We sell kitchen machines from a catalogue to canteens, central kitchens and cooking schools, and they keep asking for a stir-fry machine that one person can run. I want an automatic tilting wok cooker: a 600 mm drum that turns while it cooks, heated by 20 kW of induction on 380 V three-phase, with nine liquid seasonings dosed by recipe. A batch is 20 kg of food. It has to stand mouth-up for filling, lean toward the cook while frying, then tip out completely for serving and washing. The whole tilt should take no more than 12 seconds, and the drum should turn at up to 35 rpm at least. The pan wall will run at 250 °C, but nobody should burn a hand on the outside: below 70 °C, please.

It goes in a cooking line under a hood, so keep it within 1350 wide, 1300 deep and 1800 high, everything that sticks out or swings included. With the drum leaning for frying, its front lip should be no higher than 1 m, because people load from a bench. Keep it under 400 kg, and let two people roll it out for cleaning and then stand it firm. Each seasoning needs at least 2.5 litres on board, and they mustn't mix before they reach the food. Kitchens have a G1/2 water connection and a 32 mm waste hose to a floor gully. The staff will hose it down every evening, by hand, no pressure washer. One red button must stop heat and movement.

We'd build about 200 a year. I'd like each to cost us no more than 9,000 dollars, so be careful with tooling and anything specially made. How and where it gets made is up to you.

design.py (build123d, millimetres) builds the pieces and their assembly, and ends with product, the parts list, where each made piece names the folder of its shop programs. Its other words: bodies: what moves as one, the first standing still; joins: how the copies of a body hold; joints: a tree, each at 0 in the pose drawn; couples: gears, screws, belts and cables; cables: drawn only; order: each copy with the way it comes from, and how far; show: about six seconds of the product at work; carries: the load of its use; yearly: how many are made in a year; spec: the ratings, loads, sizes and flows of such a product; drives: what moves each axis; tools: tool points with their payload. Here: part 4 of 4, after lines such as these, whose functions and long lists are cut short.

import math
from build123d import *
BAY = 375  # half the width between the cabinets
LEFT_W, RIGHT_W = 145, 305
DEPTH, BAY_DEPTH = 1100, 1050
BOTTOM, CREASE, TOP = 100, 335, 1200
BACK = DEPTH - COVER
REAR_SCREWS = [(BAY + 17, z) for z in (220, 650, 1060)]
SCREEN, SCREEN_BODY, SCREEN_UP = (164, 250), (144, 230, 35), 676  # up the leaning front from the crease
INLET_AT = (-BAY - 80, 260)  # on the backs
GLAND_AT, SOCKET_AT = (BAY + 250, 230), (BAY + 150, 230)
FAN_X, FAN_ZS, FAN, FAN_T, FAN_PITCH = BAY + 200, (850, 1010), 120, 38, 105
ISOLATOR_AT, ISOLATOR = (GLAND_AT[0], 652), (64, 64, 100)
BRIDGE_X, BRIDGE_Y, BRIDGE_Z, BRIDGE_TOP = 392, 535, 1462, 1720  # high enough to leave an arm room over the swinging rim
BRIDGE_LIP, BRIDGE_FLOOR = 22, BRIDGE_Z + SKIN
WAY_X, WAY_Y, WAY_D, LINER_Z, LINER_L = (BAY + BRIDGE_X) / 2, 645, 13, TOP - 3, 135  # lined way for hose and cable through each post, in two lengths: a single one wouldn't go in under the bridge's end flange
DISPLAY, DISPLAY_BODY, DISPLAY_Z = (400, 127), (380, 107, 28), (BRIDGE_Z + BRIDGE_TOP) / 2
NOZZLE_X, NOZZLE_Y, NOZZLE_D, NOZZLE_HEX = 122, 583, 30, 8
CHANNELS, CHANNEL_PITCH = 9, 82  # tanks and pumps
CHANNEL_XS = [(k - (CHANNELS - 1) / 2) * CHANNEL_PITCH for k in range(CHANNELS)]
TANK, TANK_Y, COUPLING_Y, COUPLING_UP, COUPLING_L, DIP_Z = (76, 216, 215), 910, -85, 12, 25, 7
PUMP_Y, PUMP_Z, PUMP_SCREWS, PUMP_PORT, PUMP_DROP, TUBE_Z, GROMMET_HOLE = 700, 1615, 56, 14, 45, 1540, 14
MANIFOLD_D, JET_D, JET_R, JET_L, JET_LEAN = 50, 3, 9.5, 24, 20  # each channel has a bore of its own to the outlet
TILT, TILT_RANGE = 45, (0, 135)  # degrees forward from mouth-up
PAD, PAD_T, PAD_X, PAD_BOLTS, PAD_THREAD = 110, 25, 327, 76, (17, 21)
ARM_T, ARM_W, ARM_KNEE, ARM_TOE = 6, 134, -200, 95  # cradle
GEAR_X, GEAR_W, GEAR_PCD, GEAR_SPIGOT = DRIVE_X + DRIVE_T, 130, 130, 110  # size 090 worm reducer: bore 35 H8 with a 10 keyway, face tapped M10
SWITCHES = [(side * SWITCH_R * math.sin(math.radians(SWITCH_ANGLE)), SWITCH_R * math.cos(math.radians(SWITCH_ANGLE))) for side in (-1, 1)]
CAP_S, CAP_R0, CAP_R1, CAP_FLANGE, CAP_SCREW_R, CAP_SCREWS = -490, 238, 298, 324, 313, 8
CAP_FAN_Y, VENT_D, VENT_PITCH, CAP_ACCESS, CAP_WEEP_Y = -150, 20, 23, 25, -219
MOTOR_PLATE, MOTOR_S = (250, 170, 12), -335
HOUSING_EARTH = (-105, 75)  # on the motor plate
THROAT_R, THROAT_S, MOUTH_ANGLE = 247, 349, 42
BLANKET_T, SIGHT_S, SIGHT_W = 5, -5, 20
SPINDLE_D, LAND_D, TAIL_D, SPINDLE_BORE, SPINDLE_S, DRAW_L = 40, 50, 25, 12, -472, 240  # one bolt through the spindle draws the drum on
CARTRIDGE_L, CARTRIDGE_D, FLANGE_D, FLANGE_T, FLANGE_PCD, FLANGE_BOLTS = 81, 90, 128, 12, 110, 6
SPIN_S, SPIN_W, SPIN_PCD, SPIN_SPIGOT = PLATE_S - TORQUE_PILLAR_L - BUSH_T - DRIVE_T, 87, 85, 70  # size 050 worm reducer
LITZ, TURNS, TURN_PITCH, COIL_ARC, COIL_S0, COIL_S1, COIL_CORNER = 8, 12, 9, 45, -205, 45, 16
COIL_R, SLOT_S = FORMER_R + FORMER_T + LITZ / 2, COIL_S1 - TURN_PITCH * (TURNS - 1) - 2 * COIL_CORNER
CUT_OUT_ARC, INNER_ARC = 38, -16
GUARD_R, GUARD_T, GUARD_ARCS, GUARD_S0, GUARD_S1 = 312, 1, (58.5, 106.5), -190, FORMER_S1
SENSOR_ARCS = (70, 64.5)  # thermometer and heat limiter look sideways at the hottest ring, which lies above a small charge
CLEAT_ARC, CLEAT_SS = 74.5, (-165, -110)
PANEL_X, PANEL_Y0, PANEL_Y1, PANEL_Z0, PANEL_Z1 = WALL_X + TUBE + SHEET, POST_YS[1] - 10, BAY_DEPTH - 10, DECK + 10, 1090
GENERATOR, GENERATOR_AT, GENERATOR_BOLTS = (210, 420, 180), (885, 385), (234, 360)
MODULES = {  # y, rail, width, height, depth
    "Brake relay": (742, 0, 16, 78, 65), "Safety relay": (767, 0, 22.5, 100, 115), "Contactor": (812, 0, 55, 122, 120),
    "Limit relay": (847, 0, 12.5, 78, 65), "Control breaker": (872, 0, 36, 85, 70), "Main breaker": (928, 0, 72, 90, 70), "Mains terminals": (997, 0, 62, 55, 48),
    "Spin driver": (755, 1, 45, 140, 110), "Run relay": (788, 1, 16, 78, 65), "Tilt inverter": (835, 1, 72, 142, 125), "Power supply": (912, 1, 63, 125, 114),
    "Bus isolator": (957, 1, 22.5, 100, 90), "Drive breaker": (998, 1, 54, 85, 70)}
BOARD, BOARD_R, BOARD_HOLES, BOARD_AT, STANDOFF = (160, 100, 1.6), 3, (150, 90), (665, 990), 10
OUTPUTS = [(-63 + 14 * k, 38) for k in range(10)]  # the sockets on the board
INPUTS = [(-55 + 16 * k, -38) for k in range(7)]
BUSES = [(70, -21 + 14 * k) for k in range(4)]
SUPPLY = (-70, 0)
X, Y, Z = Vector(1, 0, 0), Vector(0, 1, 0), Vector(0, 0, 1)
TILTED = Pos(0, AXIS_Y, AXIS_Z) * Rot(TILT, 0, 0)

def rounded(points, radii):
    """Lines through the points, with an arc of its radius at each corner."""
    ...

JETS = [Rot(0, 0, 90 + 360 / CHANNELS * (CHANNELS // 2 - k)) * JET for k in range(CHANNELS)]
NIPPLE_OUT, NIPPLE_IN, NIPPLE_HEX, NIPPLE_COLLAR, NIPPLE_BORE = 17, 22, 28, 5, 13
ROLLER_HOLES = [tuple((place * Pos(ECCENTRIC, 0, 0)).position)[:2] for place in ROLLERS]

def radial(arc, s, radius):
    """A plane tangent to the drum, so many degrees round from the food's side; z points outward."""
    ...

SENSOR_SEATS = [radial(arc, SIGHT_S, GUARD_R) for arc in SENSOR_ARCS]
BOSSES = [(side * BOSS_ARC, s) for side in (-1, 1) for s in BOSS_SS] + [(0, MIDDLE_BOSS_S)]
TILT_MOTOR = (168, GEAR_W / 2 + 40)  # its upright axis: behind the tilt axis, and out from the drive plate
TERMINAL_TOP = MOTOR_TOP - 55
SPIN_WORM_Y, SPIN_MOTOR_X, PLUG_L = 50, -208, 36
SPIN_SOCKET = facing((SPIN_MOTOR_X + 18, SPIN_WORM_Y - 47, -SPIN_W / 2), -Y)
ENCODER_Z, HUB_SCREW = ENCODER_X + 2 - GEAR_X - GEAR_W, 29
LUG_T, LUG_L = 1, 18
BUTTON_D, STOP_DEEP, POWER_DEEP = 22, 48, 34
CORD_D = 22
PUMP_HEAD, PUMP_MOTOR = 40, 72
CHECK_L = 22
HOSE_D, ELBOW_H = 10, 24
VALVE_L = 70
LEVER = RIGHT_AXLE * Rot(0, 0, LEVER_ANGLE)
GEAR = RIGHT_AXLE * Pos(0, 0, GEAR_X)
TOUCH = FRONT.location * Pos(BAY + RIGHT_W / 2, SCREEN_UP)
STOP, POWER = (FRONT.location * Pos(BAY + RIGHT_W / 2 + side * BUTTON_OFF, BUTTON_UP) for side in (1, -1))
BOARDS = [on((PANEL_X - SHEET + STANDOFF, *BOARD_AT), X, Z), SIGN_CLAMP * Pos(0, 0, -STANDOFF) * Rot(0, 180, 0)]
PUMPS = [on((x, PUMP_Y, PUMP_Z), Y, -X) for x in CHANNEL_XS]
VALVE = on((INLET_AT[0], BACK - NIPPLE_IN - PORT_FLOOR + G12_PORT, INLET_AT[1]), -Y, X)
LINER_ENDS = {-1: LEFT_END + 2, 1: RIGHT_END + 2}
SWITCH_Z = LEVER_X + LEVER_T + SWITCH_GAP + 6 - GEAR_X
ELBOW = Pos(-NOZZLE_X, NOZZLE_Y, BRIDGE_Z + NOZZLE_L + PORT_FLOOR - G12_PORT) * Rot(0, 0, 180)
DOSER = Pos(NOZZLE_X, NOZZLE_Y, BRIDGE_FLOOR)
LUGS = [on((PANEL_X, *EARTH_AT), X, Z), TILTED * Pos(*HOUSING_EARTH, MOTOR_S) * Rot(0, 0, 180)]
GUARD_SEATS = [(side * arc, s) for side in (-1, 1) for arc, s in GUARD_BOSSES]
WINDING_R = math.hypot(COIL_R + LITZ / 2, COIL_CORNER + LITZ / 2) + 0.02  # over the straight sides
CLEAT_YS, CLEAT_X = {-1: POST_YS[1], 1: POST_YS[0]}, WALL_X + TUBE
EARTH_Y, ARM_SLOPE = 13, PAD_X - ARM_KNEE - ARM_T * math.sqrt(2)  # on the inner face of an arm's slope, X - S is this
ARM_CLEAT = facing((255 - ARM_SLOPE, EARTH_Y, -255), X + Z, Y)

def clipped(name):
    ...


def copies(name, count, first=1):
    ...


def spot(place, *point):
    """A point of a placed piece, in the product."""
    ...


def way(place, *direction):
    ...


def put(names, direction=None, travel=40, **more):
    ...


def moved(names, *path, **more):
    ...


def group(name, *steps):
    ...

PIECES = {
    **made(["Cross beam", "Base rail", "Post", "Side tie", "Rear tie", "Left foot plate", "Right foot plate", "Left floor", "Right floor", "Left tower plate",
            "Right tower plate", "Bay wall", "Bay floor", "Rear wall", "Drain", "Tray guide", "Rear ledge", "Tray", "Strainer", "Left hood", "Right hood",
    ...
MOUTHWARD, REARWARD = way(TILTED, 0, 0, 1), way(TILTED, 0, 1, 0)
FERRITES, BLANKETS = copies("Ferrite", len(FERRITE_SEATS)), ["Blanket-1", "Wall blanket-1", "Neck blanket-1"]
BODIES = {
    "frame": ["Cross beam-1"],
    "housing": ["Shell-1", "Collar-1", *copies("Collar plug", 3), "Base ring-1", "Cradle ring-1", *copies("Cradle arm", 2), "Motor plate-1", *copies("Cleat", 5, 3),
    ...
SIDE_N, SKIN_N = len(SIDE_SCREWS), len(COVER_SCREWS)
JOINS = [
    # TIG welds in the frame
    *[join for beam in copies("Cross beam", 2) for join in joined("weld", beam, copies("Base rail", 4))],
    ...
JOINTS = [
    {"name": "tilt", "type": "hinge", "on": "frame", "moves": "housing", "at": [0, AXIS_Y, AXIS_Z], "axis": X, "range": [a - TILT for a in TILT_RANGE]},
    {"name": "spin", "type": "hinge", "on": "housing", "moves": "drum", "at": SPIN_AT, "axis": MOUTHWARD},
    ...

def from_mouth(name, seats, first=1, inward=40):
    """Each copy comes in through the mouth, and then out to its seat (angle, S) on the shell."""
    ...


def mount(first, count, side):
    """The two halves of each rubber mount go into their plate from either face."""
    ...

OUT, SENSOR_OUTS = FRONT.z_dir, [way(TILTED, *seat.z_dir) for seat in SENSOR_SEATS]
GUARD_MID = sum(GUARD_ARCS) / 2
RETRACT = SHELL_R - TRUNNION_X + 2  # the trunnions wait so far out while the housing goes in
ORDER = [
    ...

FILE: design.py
    group("coil", put("Coil former-1"), put("Coil-1", in_place="wound"), put(FERRITES + ["Cut out-1"], -REARWARD, 20)),
    group("right guard", put("Right lead guard-1"),
          *[step for k, (name, out) in enumerate(zip(("Thermometer-1", "Heat limiter-1"), SENSOR_OUTS), 1) for step in (put(name, -out, 30), put(f"Sensor nut-{k}", out, 30))]),
    group("cradle", put("Motor plate-1"), put(copies("Cradle arm", 2), MOUTHWARD, 20), put("Cradle ring-1", MOUTHWARD, 20), put("Cleat-7", way(TILTED, *ARM_CLEAT.z_dir), 20)),
    group("cap", put("End cap-1"), put("Fan-3", MOUTHWARD, 260), put("Fan filter-3", -MOUTHWARD, 20), put(copies("Fan screw", 4, 9), -MOUTHWARD, 30)),
    group("housing", put("Shell-1"), put("Base ring-1", -MOUTHWARD, 20), put("@cradle", MOUTHWARD, 780),
          *from_mouth("Coil boss", BOSSES), *from_mouth("Guard boss", GUARD_SEATS), *from_mouth("Cleat", [(side * CLEAT_ARC, s) for side in (-1, 1) for s in CLEAT_SS], 3),
          put("Collar-1", MOUTHWARD, 30), moved("@coil", REARWARD * 45, MOUTHWARD * 620), *from_mouth("Former screw", BOSSES),
          *[moved([f"{name}-{k}" for name in names], MOUTHWARD * 32, way(TILTED, x, y, 0) * -0.2, MOUTHWARD * 200)
            for k, (x, y) in enumerate(ROLLER_HOLES, 1) for names in (["Roller race", "Roller"], ["Roller sleeve"], ["Roller washer"], ["Roller screw"])],
          put(copies("Collar plug", 3), MOUTHWARD, 20), put("Earth lug-2", MOUTHWARD, 790), put("Earth screw-1", MOUTHWARD, 790),
          put("@cartridge", -MOUTHWARD, 130), put(copies("Flange screw", FLANGE_BOLTS), -MOUTHWARD, 140),
          put(copies("Torque pillar", 2), -MOUTHWARD, 130), put("@spin drive", -MOUTHWARD, 110), put(copies("Bush washer", 2, 5), -MOUTHWARD, 100),
          put(copies("Torque screw", 2), -MOUTHWARD, 150), put("Motor plug-1", -REARWARD, 30),
          put("@cap", -MOUTHWARD, 260), put(copies("Cap screw", CAP_SCREWS), -MOUTHWARD, 280)),
    # tilt joint
    *[group(name, put(f"Pad-{k}"), put(f"{hand} trunnion-1", side, 40), put(copies("Pad dowel", 2, 2 * k - 1), -side, 20), put(f"{hand} liner-1", side, 340))
      for k, name, hand, side in ((1, "left pin", "Left", -X), (2, "right pin", "Right", X))],
    moved("@left pin", X * 100, Y * -600), moved("@right pin", X * -300, Y * -600),
    put("@housing", MOUTHWARD, 1300, aside={copy: side * RETRACT for k, hand, side in ((1, "Left", -X), (2, "Right", X))
                                            for copy in (f"Pad-{k}", f"{hand} trunnion-1", f"{hand} liner-1", *copies("Pad dowel", 2, 2 * k - 1))}),
    *[moved(copies(name, 4, first), side * 80, MOUTHWARD * 900) for first, side in ((1, X), (5, -X)) for name in ("Lock washer", "Pad bolt")],
    put(copies("Pad seal", 2), in_place="poured"),
    *[moved(name, way(TILTED, *radial(side * GUARD_MID, 0, 0).z_dir) * -45, MOUTHWARD * 900) for name, side in (("Left lead guard-1", -1), ("@right guard", 1))],
    *from_mouth("Guard screw", GUARD_SEATS),
    *[step for k, side, far in ((1, -X, 160), (2, X, 320)) for step in (
        put(f"Wall seal-{k}", side, far), put(copies("Bearing dowel", 2, 2 * k - 1), side, far), put([f"Bearing unit-{k}", f"Bearing ring-{k}"], side, far),
        put(copies("Bearing bolt", 4, 4 * k - 3), side, far), put(f"Ring screw-{k}", Z, 20))],
    put("Stop lever-1", X, 250), put("Lever screw-1", way(LEVER, -1, 0, 0), 30), put("Tilt key-1", way(LEVER, 1, 0, 0), 20),
    group("tilt drive", put("Drive plate-1"), put(copies("Stop pin", 2), -X, 20), put(["Tilt gearmotor-1", "Tilt output-1"], X, 20), put(copies("Gear bolt", 4), -X, 30),
          put(copies("Buffer", 2), -X, 30), put(copies("Limit switch", 2), X, 160), put(copies("Switch nut", 2), X, 160), *mount(1, 4, X)),
    put(copies("Pillar", 4), X, 300), put("@tilt drive", X, 260), put(copies("Bush washer", 4), X, 300), put(copies("Pillar screw", 4), X, 320),
    put(["Encoder-1", "Encoder hub-1"], X, 100), moved("Encoder screw-1", Z * 30, X * 80), put(copies("Encoder bolt", 2), X, 110),
    # drum
    group("mouth", put("Drum mouth-1"), put("Drum rim-1", -MOUTHWARD, 70)),
    group("drum", put("Drum wall-1"), put("Drum track-1", MOUTHWARD, 40), put("Drum base-1", -MOUTHWARD, 20), moved("Drum rib-1", REARWARD * 30, MOUTHWARD * 400), put("Drum shoulder-1", MOUTHWARD, 20),
          put("@mouth", MOUTHWARD, 20), put("Hub-1", -MOUTHWARD, 20), put(BLANKETS, in_place="wound")),
    put("Drum shim-1", MOUTHWARD, 1000), put("@drum", MOUTHWARD, 1100),
    *[moved(name, MOUTHWARD * -out, X * (BAY - 20), Y * -DEPTH) for name, out in (("Lock washer-9", 40), ("Drum bolt-1", DRAW_L + 25))], put("Cap plug-1", -MOUTHWARD, 20),
    # electrics
    put("Generator-1", X, 280), put(copies("Generator bolt", 4), X, 280), put("Earth lug-1", X, 280), put("Earth nut-1", X, 280), put(copies("Din rail", 2), X, 280), put(copies("Rail screw", 4), X, 280),
    put([f"{name}-1" for name in MODULES], X, 280), put("IO board-1", X, 280), put(copies("Board screw", 4), X, 280),
    moved(copies("Fan", 2), Y * -35, X * 180), put(copies("Fan filter", 2) + ["Intake filter-1"], Y, 20), put(copies("Fan screw", 8) + copies("Intake screw", 4), Y, 30),
    moved("Isolator-1", Y * -45, X * 120), put("Isolator handle-1", Y, 20),
    put(["Gland-1", "Data socket-1", "Inlet nipple-1"], Y, 30), moved(["Gland nut-1", "Socket nut-1"], Y * -40, X * 180), moved("Pipe nut-2", Y * -40, X * -100),
    group("valve", put("Water valve-1"), put("Water gasket-2", Y, 30)), moved("@valve", Y * -40, X * -100),
    put("Screen gasket-1", OUT, 10), put(["Touchscreen-1", "Touch glass-1"], OUT, 60), put("Screen clamp-1", -OUT, 50), put(copies("Screen screw", 4, 5), -OUT, 20),
    put(["Stop button-1", "Power button-1"], OUT, 70), put(copies("Button nut", 2), -OUT, 60),
    # dosing
    *[moved(f"Check valve-{k}", way(seat, 0, 0, 12), Z * 50, Y * 30, Z * 230) for k, seat in enumerate(JETS, 1)], put(copies("Grommet", CHANNELS), -Y, 20),
    put("Nozzle-1", -Z, 30), put("Pipe nut-1", Z, 280), group("elbow", put("Water elbow-1"), put("Water gasket-1", -Z, 30)), put("@elbow", Z, 280),
    moved(copies("Pump", CHANNELS), Y * (PUMP_MOTOR + 5), Z * 160), moved(copies("Pump screw", 2 * CHANNELS), Y * -85, Z * 160),
    put("Display gasket-1", -Y, 10), put(["Display-1", "Display glass-1"], -Y, 50),
    group("display clamp", put("Display clamp-1"), put(copies("Standoff", 4, 5), -Y, 20), put("IO board-2", Y, 20), put(copies("Board screw", 4, 5), Y, 20)),
    moved("@display clamp", Y * 30, Z * 200), put(copies("Screen screw", 4), Y, 20),
    put(copies("Tank", CHANNELS), Z, 280), group("lid", put("Bridge lid-1"), put("Lid pull-1", Z, 20)), put("@lid", Z, 30),
    # tray and covers
    put("Glide strip-1", X, 30), put("Glide strip-2", -X, 30),
    group("strainer", put("Strainer-1"), put("Strainer pull-1", Z, 20)), put("@strainer", -Y, 1070), put("Tray-1", -Y, 720),
    *[step for k, side in ((1, -X), (2, X)) for step in (group(f"cover {k}", put(f"Side cover-{k}"), put(f"Cover gasket-{k}", -side, 10)), put(f"@cover {k}", side, 20),
                                                         put(copies("Cover screw", SIDE_N, 1 + (k - 1) * SIDE_N), side, 20))],
    put("Rear cover-1", Y, 50), put(copies("Cover screw", 2 * len(REAR_SCREWS), 1 + 2 * SIDE_N), Y, 50),
]

A, B = "as at the start", "as at the end"
POWER_LEAD, SIGNAL, HOT_SIGNAL, HOT_EARTH = "black rubber", "grey plastic", "grey rubber", "#7fae2a rubber"
MAINS_D, EARTH, PHASES = 6, "#7fae2a plastic", ("brown plastic", "black plastic", "grey plastic", "blue plastic")
CORE_D, CORES = 1.8, ((1.25, "red plastic"), (-1.25, "black plastic"))  # pairs of single cores, by their pins in the plug


def run(body, d, start, end, *corners, place=Location()):
    """Points of a cable from start to end round the corners, with bends of over three diameters."""
    start, end = Vector(start), Vector(end)
    corners = [[a if v is A else b if v is B else v for v, a, b in zip(corner, start, end)] for corner in corners]
    edges = rounded([start, *corners, end], [3 * d + 1] * len(corners))
    return [[body, spot(place, *e @ t), way(place, *e % t)] for e, t in [*((e, 0) for e in edges), (edges[-1], 1)]]


def lead(d, start, end, *corners, finish=SIGNAL):
    return {"d": d, "finish": finish, "through": run("frame", d, start, end, *corners)}


def pole(name, side, along=0, out=30):
    """A terminal on the top (1) or bottom (-1) of a module."""
    return spot(clipped(name), along, side * MODULES[name][3] / 2, out)


def link(d, start, end, z, finish=POWER_LEAD):
    return lead(d, start, end, (A, A, z), (B, B, z), finish=finish)


def socket(at, board=0):
    return spot(BOARDS[board], *at, BOARD[2])


def to_module(d, at, end, lane, z):
    return lead(d, socket(at), end, (lane, A, A), (lane, B, z), (B, B, z))


def to_panel(start, place, back, *corners):
    return lead(4, start, spot(place, *back), *corners, spot(place, *back[:2], back[2] - 60))


def through_trunnion(d, side, k, offset, start, outside, end, inside, finish=HOT_SIGNAL):
    """Lead k of a side comes down through the cleat on the post, hangs in a loop, rises to the trunnion and leaves it behind the guard."""
    mouth, lane, low = spot(TILTED, side * LINER_ENDS[side], *offset), side * (LINER_ENDS[side] + 3 * d + LOOP_LANES[side][k]), LOOP_Z + 10 * k
    x, y = side * (CLEAT_X + 6), CLEAT_YS[side] + CLEAT_LANES[side][k]
    loop = [(x, y, outside[-1][2]), (x, y, low), (lane, B, low), (lane, B, B)]
    return {"d": d, "finish": finish, "through": run("frame", d, start, mouth, *outside, *loop)
            + run("housing", d, (side * (PAD_X + PAD_T), *offset), end, (side * LEAD_X, A, A), *inside, place=TILTED)}


def across_duct(z, x=A):
    """From the right cabinet behind the bay into the left one."""
    return [(x, A, z), (x, DUCT_Y, z), (-470, DUCT_Y, z), (-470, 720, z)]


def round_drum(s, radius, *arcs):
    return [radial(arc, s, radius).origin for arc in arcs]


def down_shell(side):
    """Off the arm, down the shell through its two cleats, and in beside the arm's slope."""
    return [(side * LEAD_X, LEAD_Y, A), (side * LEAD_X, LEAD_Y, ARM_KNEE + 2), (side * (LEAD_X - 112), LEAD_Y, ARM_KNEE - 110)]


LEAD_X, LEAD_Y, OVER_R = PAD_X - ARM_T - LITZ / 2 - 0.3, -80, WINDING_R + LITZ / 2 + 1  # between guard and arm; beside the arm; between winding and shell
LOOP_Z, LOOP_LANES, CLEAT_LANES = 340, {-1: (4, 13, 22, 31), 1: (2, 6, 2)}, {-1: (-10.8, -2.6, 5.6, 12.3), 1: (-5, 0, 5)}
GENERATOR_TOP, DUCT_Y = GENERATOR_AT[1] + GENERATOR[1] / 2, BAY_DEPTH + 20
MOTOR_BOX = spot(GEAR, TILT_MOTOR[0] + 88, TERMINAL_TOP, TILT_MOTOR[1])
ISOLATOR_Y, UNDER_TOP, SENSOR_LEAD_R = 1012, TOP - 35, GUARD_R + 13

# Electrics
# 380 V, three phases, 33 A: cord 5 x 10 mm2, isolator, terminals, main breaker 50 A, contactor, all in single cores of 10 mm2; from there to
#   the generator (20 kW, 31 A), whose two litz leads reach the coil through the duct and the left trunnion, and to the drive breaker (10 A).
# Behind the drive breaker: the tilt inverter (1.5 A, 2.2 A peak) and on to the tilt motor (0.8 A, 1.2 A peak);
#   the spin driver (one phase, 4 A peak) and on to the spin motor and its Hall sensors (3 A peak), through the left trunnion;
#   the brake relay, which lifts the tilt brake (0.15 A).
# Earth: a wire each from the terminals to the welded frame, to the generator and, through the left trunnion, to the housing.
# 230 V, 6 A, from the control breaker: the 24 V supply.
# 24 V, 10 A, from the supply: the cabinet board (2.5 A) and the safety relay. Only 24 V leads pass the right trunnion.
#   Cabinet board outputs: water valve (0.25 A), three fans (0.5 A each), brake relay, run relay.
#   Cabinet board inputs: thermometer, two limit switches, power button, state of the safety relay.
#   Cabinet board bus (24 V and RS485): touchscreen, encoder, and behind the bus isolator, in a chain, inverter, spin driver, generator, data socket.
# 24 V behind the safety relay, 6 A: the run relay and on to the contactor's coil, and the bridge board with its display and nine pumps (0.6 A each).
#   The link between the boards has RS485 and ground only, so that it can't feed the pumps. The tanks' gauges are counted down from the pumps' running time.
# The stop button, the heat limiter and the coil's cut-out lie in the safety relay's loop: heating, drives and pumps drop, the brake closes, and the board
#   shuts the valve. Only the power button's second contact resets the relay.
# The run relay holds only while the board pulses it, so the contactor drops when the machine is switched off, the controller hangs or the bus falls silent.
# Through the limit relay each limit switch also blocks its direction at the inverter, and the spin driver's run contact enables the generator, so that a standing drum isn't heated.
# All leads into the housing are fine-stranded and sheathed in silicone for 180 C. Each takes the tilt's twist over 0.9 m of hanging loop and lined bore.
# A sheathed cable with all its cores is drawn as one lead
CABLES = [
    lead(CORD_D, (GLAND_AT[0], DEPTH + 200, CORD_D / 2), (ISOLATOR_AT[0], ISOLATOR_Y, ISOLATOR_AT[1] - ISOLATOR[1] / 2), (A, DEPTH + 95, A), (A, DEPTH + 95, GLAND_AT[1]),
         (A, B, GLAND_AT[1]), finish=POWER_LEAD),
    *[link(MAINS_D, (ISOLATOR_AT[0] + 12 * k - 24, ISOLATOR_Y + 7 * k - 14, ISOLATOR_AT[1] + ISOLATOR[1] / 2), pole("Mains terminals", -1, 12 * k - 24, 6 * k + 8), 722, colour)
      for k, colour in enumerate((*PHASES, EARTH))],
    lead(5, pole("Mains terminals", -1, 24, 2), spot(LUGS[0], LUG_L, 0, 3.2), (A, A, 612), (B, B, 612), finish=EARTH),
    link(MAINS_D, pole("Mains terminals", -1, 24, 12), (PANEL_X + 40, 940, GENERATOR_TOP), 622, EARTH),
    *[link(MAINS_D, pole("Mains terminals", 1, 12 * k - 24, 6 + 8 * k), pole("Main breaker", 1, 18 * k - 27, 6 + 8 * k), 865, colour) for k, colour in enumerate(PHASES)],
    *[link(MAINS_D, pole("Main breaker", -1, 18 * k - 27, 6 + 8 * k), pole("Contactor", -1, 13 * k - 19.5, 6 + 8 * k), 700, colour) for k, colour in enumerate(PHASES)],
    *[link(MAINS_D, pole("Contactor", 1, 13 * k - 19.5, 70), (580, MODULES["Contactor"][0] + 13 * k - 19.5, GENERATOR_TOP), 888, colour) for k, colour in enumerate(PHASES[:3])],
    link(5, pole("Main breaker", -1, -18, 42), pole("Control breaker", -1, 0, 42), 720),
    link(5, pole("Control breaker", 1, 8, 30), pole("Power supply", -1, 0, 30), 905),
    link(10, pole("Contactor", 1, 0, 14), pole("Drive breaker", -1, 0, 14), 895),
    link(6, pole("Drive breaker", 1, 0, 8), pole("Tilt inverter", 1, 0, 8), 1098),
    link(5, pole("Drive breaker", 1, 18, 42), pole("Spin driver", 1, 0, 42), 1098),
    link(4, pole("Tilt inverter", -1, -20, 38), pole("Brake relay", 1, 0, 38), 872),  # looped from the inverter's input
    link(8, pole("Tilt inverter", -1, 10, 78), MOTOR_BOX + X * 10, 902),
    link(4, pole("Brake relay", -1), MOTOR_BOX - X * 20, 700),
    link(4, pole("Power supply", -1, 0, 52), pole("Safety relay", 1, 0, 52), 912, SIGNAL),
    link(4, pole("Safety relay", 1, 0, 20), pole("Run relay", -1, 0, 44), 895, SIGNAL),
    link(4, pole("Run relay", -1, 0, 30), pole("Contactor", 1, 0, 55), 912, SIGNAL),
    to_module(4, OUTPUTS[3], pole("Run relay", 1, 0, 20), 505, 1082),
    to_panel(pole("Safety relay", 1, -5, 78), POWER, (0, 5, -POWER_DEEP), (A, A, 860), (634, A, 860), (634, 300, 860)),
    to_panel(pole("Safety relay", 1, 5, 74), STOP, (0, 0, -STOP_DEEP), (A, A, 868), (640, A, 868), (640, 300, 868)),
    to_panel(socket(INPUTS[4]), POWER, (0, 0, -POWER_DEEP), (530, A, A), (530, 300, 960)),
    to_panel(socket(BUSES[3]), TOUCH, (0, -100, -SCREEN_BODY[2]), (520, A, A), (520, 300, A)),
    to_module(5, SUPPLY, pole("Power supply", 1, 0, 50), 560, 1105),
    to_module(4, BUSES[0], pole("Bus isolator", 1, 0, 58), 548, 1096),
    link(4, pole("Bus isolator", 1, 0, 30), pole("Tilt inverter", 1, 20, 30), 1088, SIGNAL),
    to_module(4, OUTPUTS[0], pole("Brake relay", 1, 0, 20), 512, 882),
    to_module(4, INPUTS[0], pole("Safety relay", 1, -5, 64), 553, 878),
    link(4, pole("Tilt inverter", 1, -20, 20), pole("Spin driver", 1, 10, 20), 1090, SIGNAL),
    lead(4, pole("Spin driver", -1, 10, 70), (566, 790, GENERATOR_TOP), (A, A, 910), (B, B, 910)),
    lead(4, pole("Spin driver", -1, 16, 60), (590, 790, GENERATOR_TOP), (A, A, 902), (B, B, 902)),
    lead(4, (SOCKET_AT[0], GENERATOR_AT[0] + GENERATOR[0] / 2, 300), (SOCKET_AT[0], BACK - 16, SOCKET_AT[1]), (A, 1030, A), (B, 1030, B)),
    lead(4, socket(BUSES[2]), spot(GEAR, 0, 39, GEAR_W + ENCODER_Z + 12), (B, A, A), (B, B, A)),
    *[lead(4, socket(at), spot(GEAR, *switch, 38 + SWITCH_Z), (lane, A, A), (lane, B, 932), (lane, B, B)) for at, switch, lane in zip(INPUTS[1:3], SWITCHES, (536, 542))],
    *[lead(4, socket(at), pole("Limit relay", 1, 0, out), (lane, A, A), (lane, A, z), (B, B, z)) for at, lane, out, z in zip(INPUTS[1:3], (476, 482), (10, 20), (888, 896))],
    link(4, pole("Limit relay", 1, 0, 36), pole("Tilt inverter", -1, -20, 56), 880, SIGNAL),
    *[lead(CORE_D, socket((u, v + pin)), (FAN_X + FAN / 2, BACK - 14 - pin, z), (lane - pin, A, A), (lane - pin, B, B), finish=colour)
      for (u, v), z, lane in zip(OUTPUTS[8:], FAN_ZS, (666, 672)) for pin, colour in CORES],
    lead(4, socket(OUTPUTS[1]), spot(VALVE, 0, 50, 39), (606, A, A), (606, DUCT_Y, 730), (B, DUCT_Y, 730), (B, B, 600)),
    # into the housing: power on the left, 24 V on the right
    through_trunnion(LITZ, -1, 0, (6, 9), (520, 960, GENERATOR_TOP), across_duct(640), radial(-COIL_ARC, COIL_S1, COIL_R).origin,
                     [(-LEAD_X, LEAD_Y, A), *round_drum(COIL_S1, COIL_R + 5, -65), *round_drum(COIL_S1, COIL_R + 2, -54), *round_drum(COIL_S1, COIL_R + 0.6, -49)], "orange rubber"),
    through_trunnion(LITZ, -1, 1, (5, 0), (540, 960, GENERATOR_TOP), across_duct(655), radial(INNER_ARC, SLOT_S, COIL_R).origin,
                     [(-LEAD_X, LEAD_Y, A), *round_drum(SLOT_S, OVER_R - 1, -65), *round_drum(SLOT_S, OVER_R, *range(-57, -26, 6)), *round_drum(SLOT_S, COIL_R + 1, INNER_ARC - 3.5)],
                     "orange rubber"),
    through_trunnion(8, -1, 2, (6, -9), pole("Spin driver", -1, -8, 70), [(A, A, 900), (556, A, 900), *across_duct(695, 556)],
                     Pos(0, 0, SPIN_S).position + SPIN_SOCKET.origin - Y * PLUG_L, [*down_shell(-1), (B, LEAD_Y, B)], POWER_LEAD),
    through_trunnion(5, -1, 3, (EARTH_Y, 0), pole("Mains terminals", -1, 24, 22), across_duct(668), (HOUSING_EARTH[0] - LUG_L, HOUSING_EARTH[1], MOTOR_S + 3.2),
                     [(-LEAD_X, A, LEAD_X - ARM_SLOPE + 6), (-240, A, 240 - ARM_SLOPE + 6), (-190, B, -318), (-150, B, B)], HOT_EARTH),
    through_trunnion(4, 1, 0, (3, -4.5), socket(OUTPUTS[2]), [(490, A, A), (490, A, 1090), (490, 460, 1090)], (FAN / 2, CAP_FAN_Y, CAP_S + 15),
                     [*down_shell(1), (140, B, -400), (140, B, B)]),
    through_trunnion(4, 1, 1, (4, 0), socket(INPUTS[3]), [(497, A, A), (497, A, 1096), (497, 460, 1096)], SENSOR_SEATS[0].from_local_coords((5, 0, 13)),
                     [(LEAD_X, LEAD_Y + 10, A)]),
    through_trunnion(4, 1, 2, (3, 4.5), pole("Safety relay", 1, 5, 34), [(A, A, 858), (A, 720, 858), (A, 720, 1102), (A, 460, 1102)], SENSOR_SEATS[1].from_local_coords((0, 5, 13)),
                     [(LEAD_X, LEAD_Y + 10, A), *round_drum(SIGHT_S + 30, SENSOR_LEAD_R, 72, SENSOR_ARCS[1])]),
    {"d": 4, "finish": HOT_SIGNAL, "through": run("housing", 4, SENSOR_SEATS[1].from_local_coords((0, -5, 13)), radial(CUT_OUT_ARC, SLOT_S, WINDING_R).from_local_coords((8, 0, 4)),
                                                  *round_drum(SLOT_S, OVER_R - 1, SENSOR_ARCS[1], 56, 48), place=TILTED)},
    # up the right post and in the bridge
    lead(5, pole("Safety relay", 1, -5, 10), socket(SUPPLY, 1), (A, A, 905), (A, 728, 905), (A, 728, UNDER_TOP), (A, WAY_Y + 2.6, UNDER_TOP), (WAY_X, WAY_Y + 2.6, UNDER_TOP),
         (WAY_X, WAY_Y + 2.6, B), (B, 612, B)),
    lead(5, socket(BUSES[1]), socket(BUSES[0], 1), (470, A, A), (470, WAY_Y - 2.6, UNDER_TOP), (WAY_X, WAY_Y - 2.6, UNDER_TOP), (WAY_X, WAY_Y - 2.6, B), (B, 612, B)),
    lead(4, socket(BUSES[3], 1), (-160, BRIDGE_Y + DISPLAY_BODY[2], DISPLAY_Z), (A, 592, A), (B, 592, B)),
    *[lead(CORE_D, socket((u, v + pin), 1), spot(place, 0, 8 * pin, -PUMP_MOTOR), (A, 590, A), (B, 612, B), finish=colour)
      for (u, v), place in zip(OUTPUTS, PUMPS[::-1]) for pin, colour in CORES],
    # silicone tubes from tank to pump and on to the manifold, and the water hose up the left post
    *[lead(7, (x + PUMP_PORT, TANK_Y + COUPLING_Y - COUPLING_L, BRIDGE_FLOOR + TANK[2] + COUPLING_UP), spot(place, -PUMP_PORT, -PUMP_DROP, PUMP_HEAD * 0.7),
           (A, 774, A), (A, 774, TUBE_Z), (B, B, TUBE_Z), finish="white rubber") for x, place in zip(CHANNEL_XS, PUMPS)],
    *[lead(7, spot(place, PUMP_PORT, -PUMP_DROP, PUMP_HEAD * 0.7), spot(DOSER * seat, 0, 0, CHECK_L),
           (A, A, TUBE_Z), (A, PUMP_Y - 26, TUBE_Z), spot(DOSER * seat, 0, 0, CHECK_L + 26), finish="white rubber") for seat, place in zip(JETS, PUMPS)],
    lead(HOSE_D, spot(VALVE, 0, 0, VALVE_L), spot(ELBOW, 30, 0, ELBOW_H), (A, 960, A), (A, 960, 760), (A, WAY_Y, 1000), (A, WAY_Y, UNDER_TOP),
         (-WAY_X, WAY_Y, UNDER_TOP), (-WAY_X, WAY_Y, BRIDGE_Z + 48), (-290, WAY_Y - 20, BRIDGE_Z + 48), (-200, B, B), finish="blue plastic"),
]

product = {
    "name": "Automatic tilting wok cooker",
    "yearly": 200,
    "pieces": PIECES,
    "bodies": BODIES,
    "joins": JOINS,
    "joints": JOINTS,
    "couples": [{"follows": f"roller {k}", "drive": "spin", "between": [f"Roller-{k}", "Drum track-1"], "friction": True} for k in (2, 3)],
    # Tilt: 1.7 N m x 600 x 0.37 at 1400 rpm. Spin: 2.4 N m x 40 x 0.7 at 1600 rpm.
    "drives": [{"joint": "tilt", "by": ["Tilt gearmotor-1", "Tilt output-1"], "rated": 380, "peak": 500, "speed": 14, "brake": True},
               {"joint": "spin", "by": ["Spin gearmotor-1", "Spin output-1"], "rated": 65, "peak": 100, "speed": 240}],
    "tools": [{"on": "Drum mouth-1", "at": spot(TILTED, 0, -THROAT_R, THROAT_S), "payload_kg": 20}],  # the pouring lip
    "cables": CABLES,
    "order": ORDER,
    "show": [{"move": {"tilt": -TILT}, "seconds": 1.2},  # upright under the nozzles
             {"move": {"tilt": 10, "spin": 180}, "seconds": 1.2}, {"move": {"spin": 720}, "seconds": 2, "steady": True},  # stir-fry
             {"move": {"tilt": TILT_RANGE[1] - TILT, "spin": 900}, "seconds": 1.6},  # serve
             {"move": {"tilt": 0, "spin": 1080}, "seconds": 1.4}],
    "carries": [{"on": ["Drum wall-1"], "newtons": 200}],
    "spec": {"grams": 336000, "size": [2 * BAY + LEFT_W + RIGHT_W, DEPTH, None], "volts": 380, "watts": 20000, "mates": [["Inlet nipple-1", "G1/2"]],
             "hot": {"Drum wall-1": 250},
             # Hose and tubes join these passages; the valve and the check valves are drawn open
             "flows": [{"of": "water", "bar": 3.5, "in": [INLET_AT[0], BACK + NIPPLE_OUT, INLET_AT[1]], "out": spot(VALVE, 0, 0, VALVE_L - 2), "bore": 8},
                       {"of": "water", "bar": 1, "in": spot(ELBOW, 28, 0, ELBOW_H), "out": [-NOZZLE_X, NOZZLE_Y, BRIDGE_Z], "bore": 8},
                       {"of": "oil", "bar": 1, "in": spot(DOSER * JETS[0], 0, 0, CHECK_L - 2), "out": spot(DOSER * JETS[0], 0, 0, 2 - JET_L), "bore": JET_D}],
             "loads": [{"joint": "tilt", "newton_metres": 300}, {"joint": "spin", "newton_metres": 65}]},
}
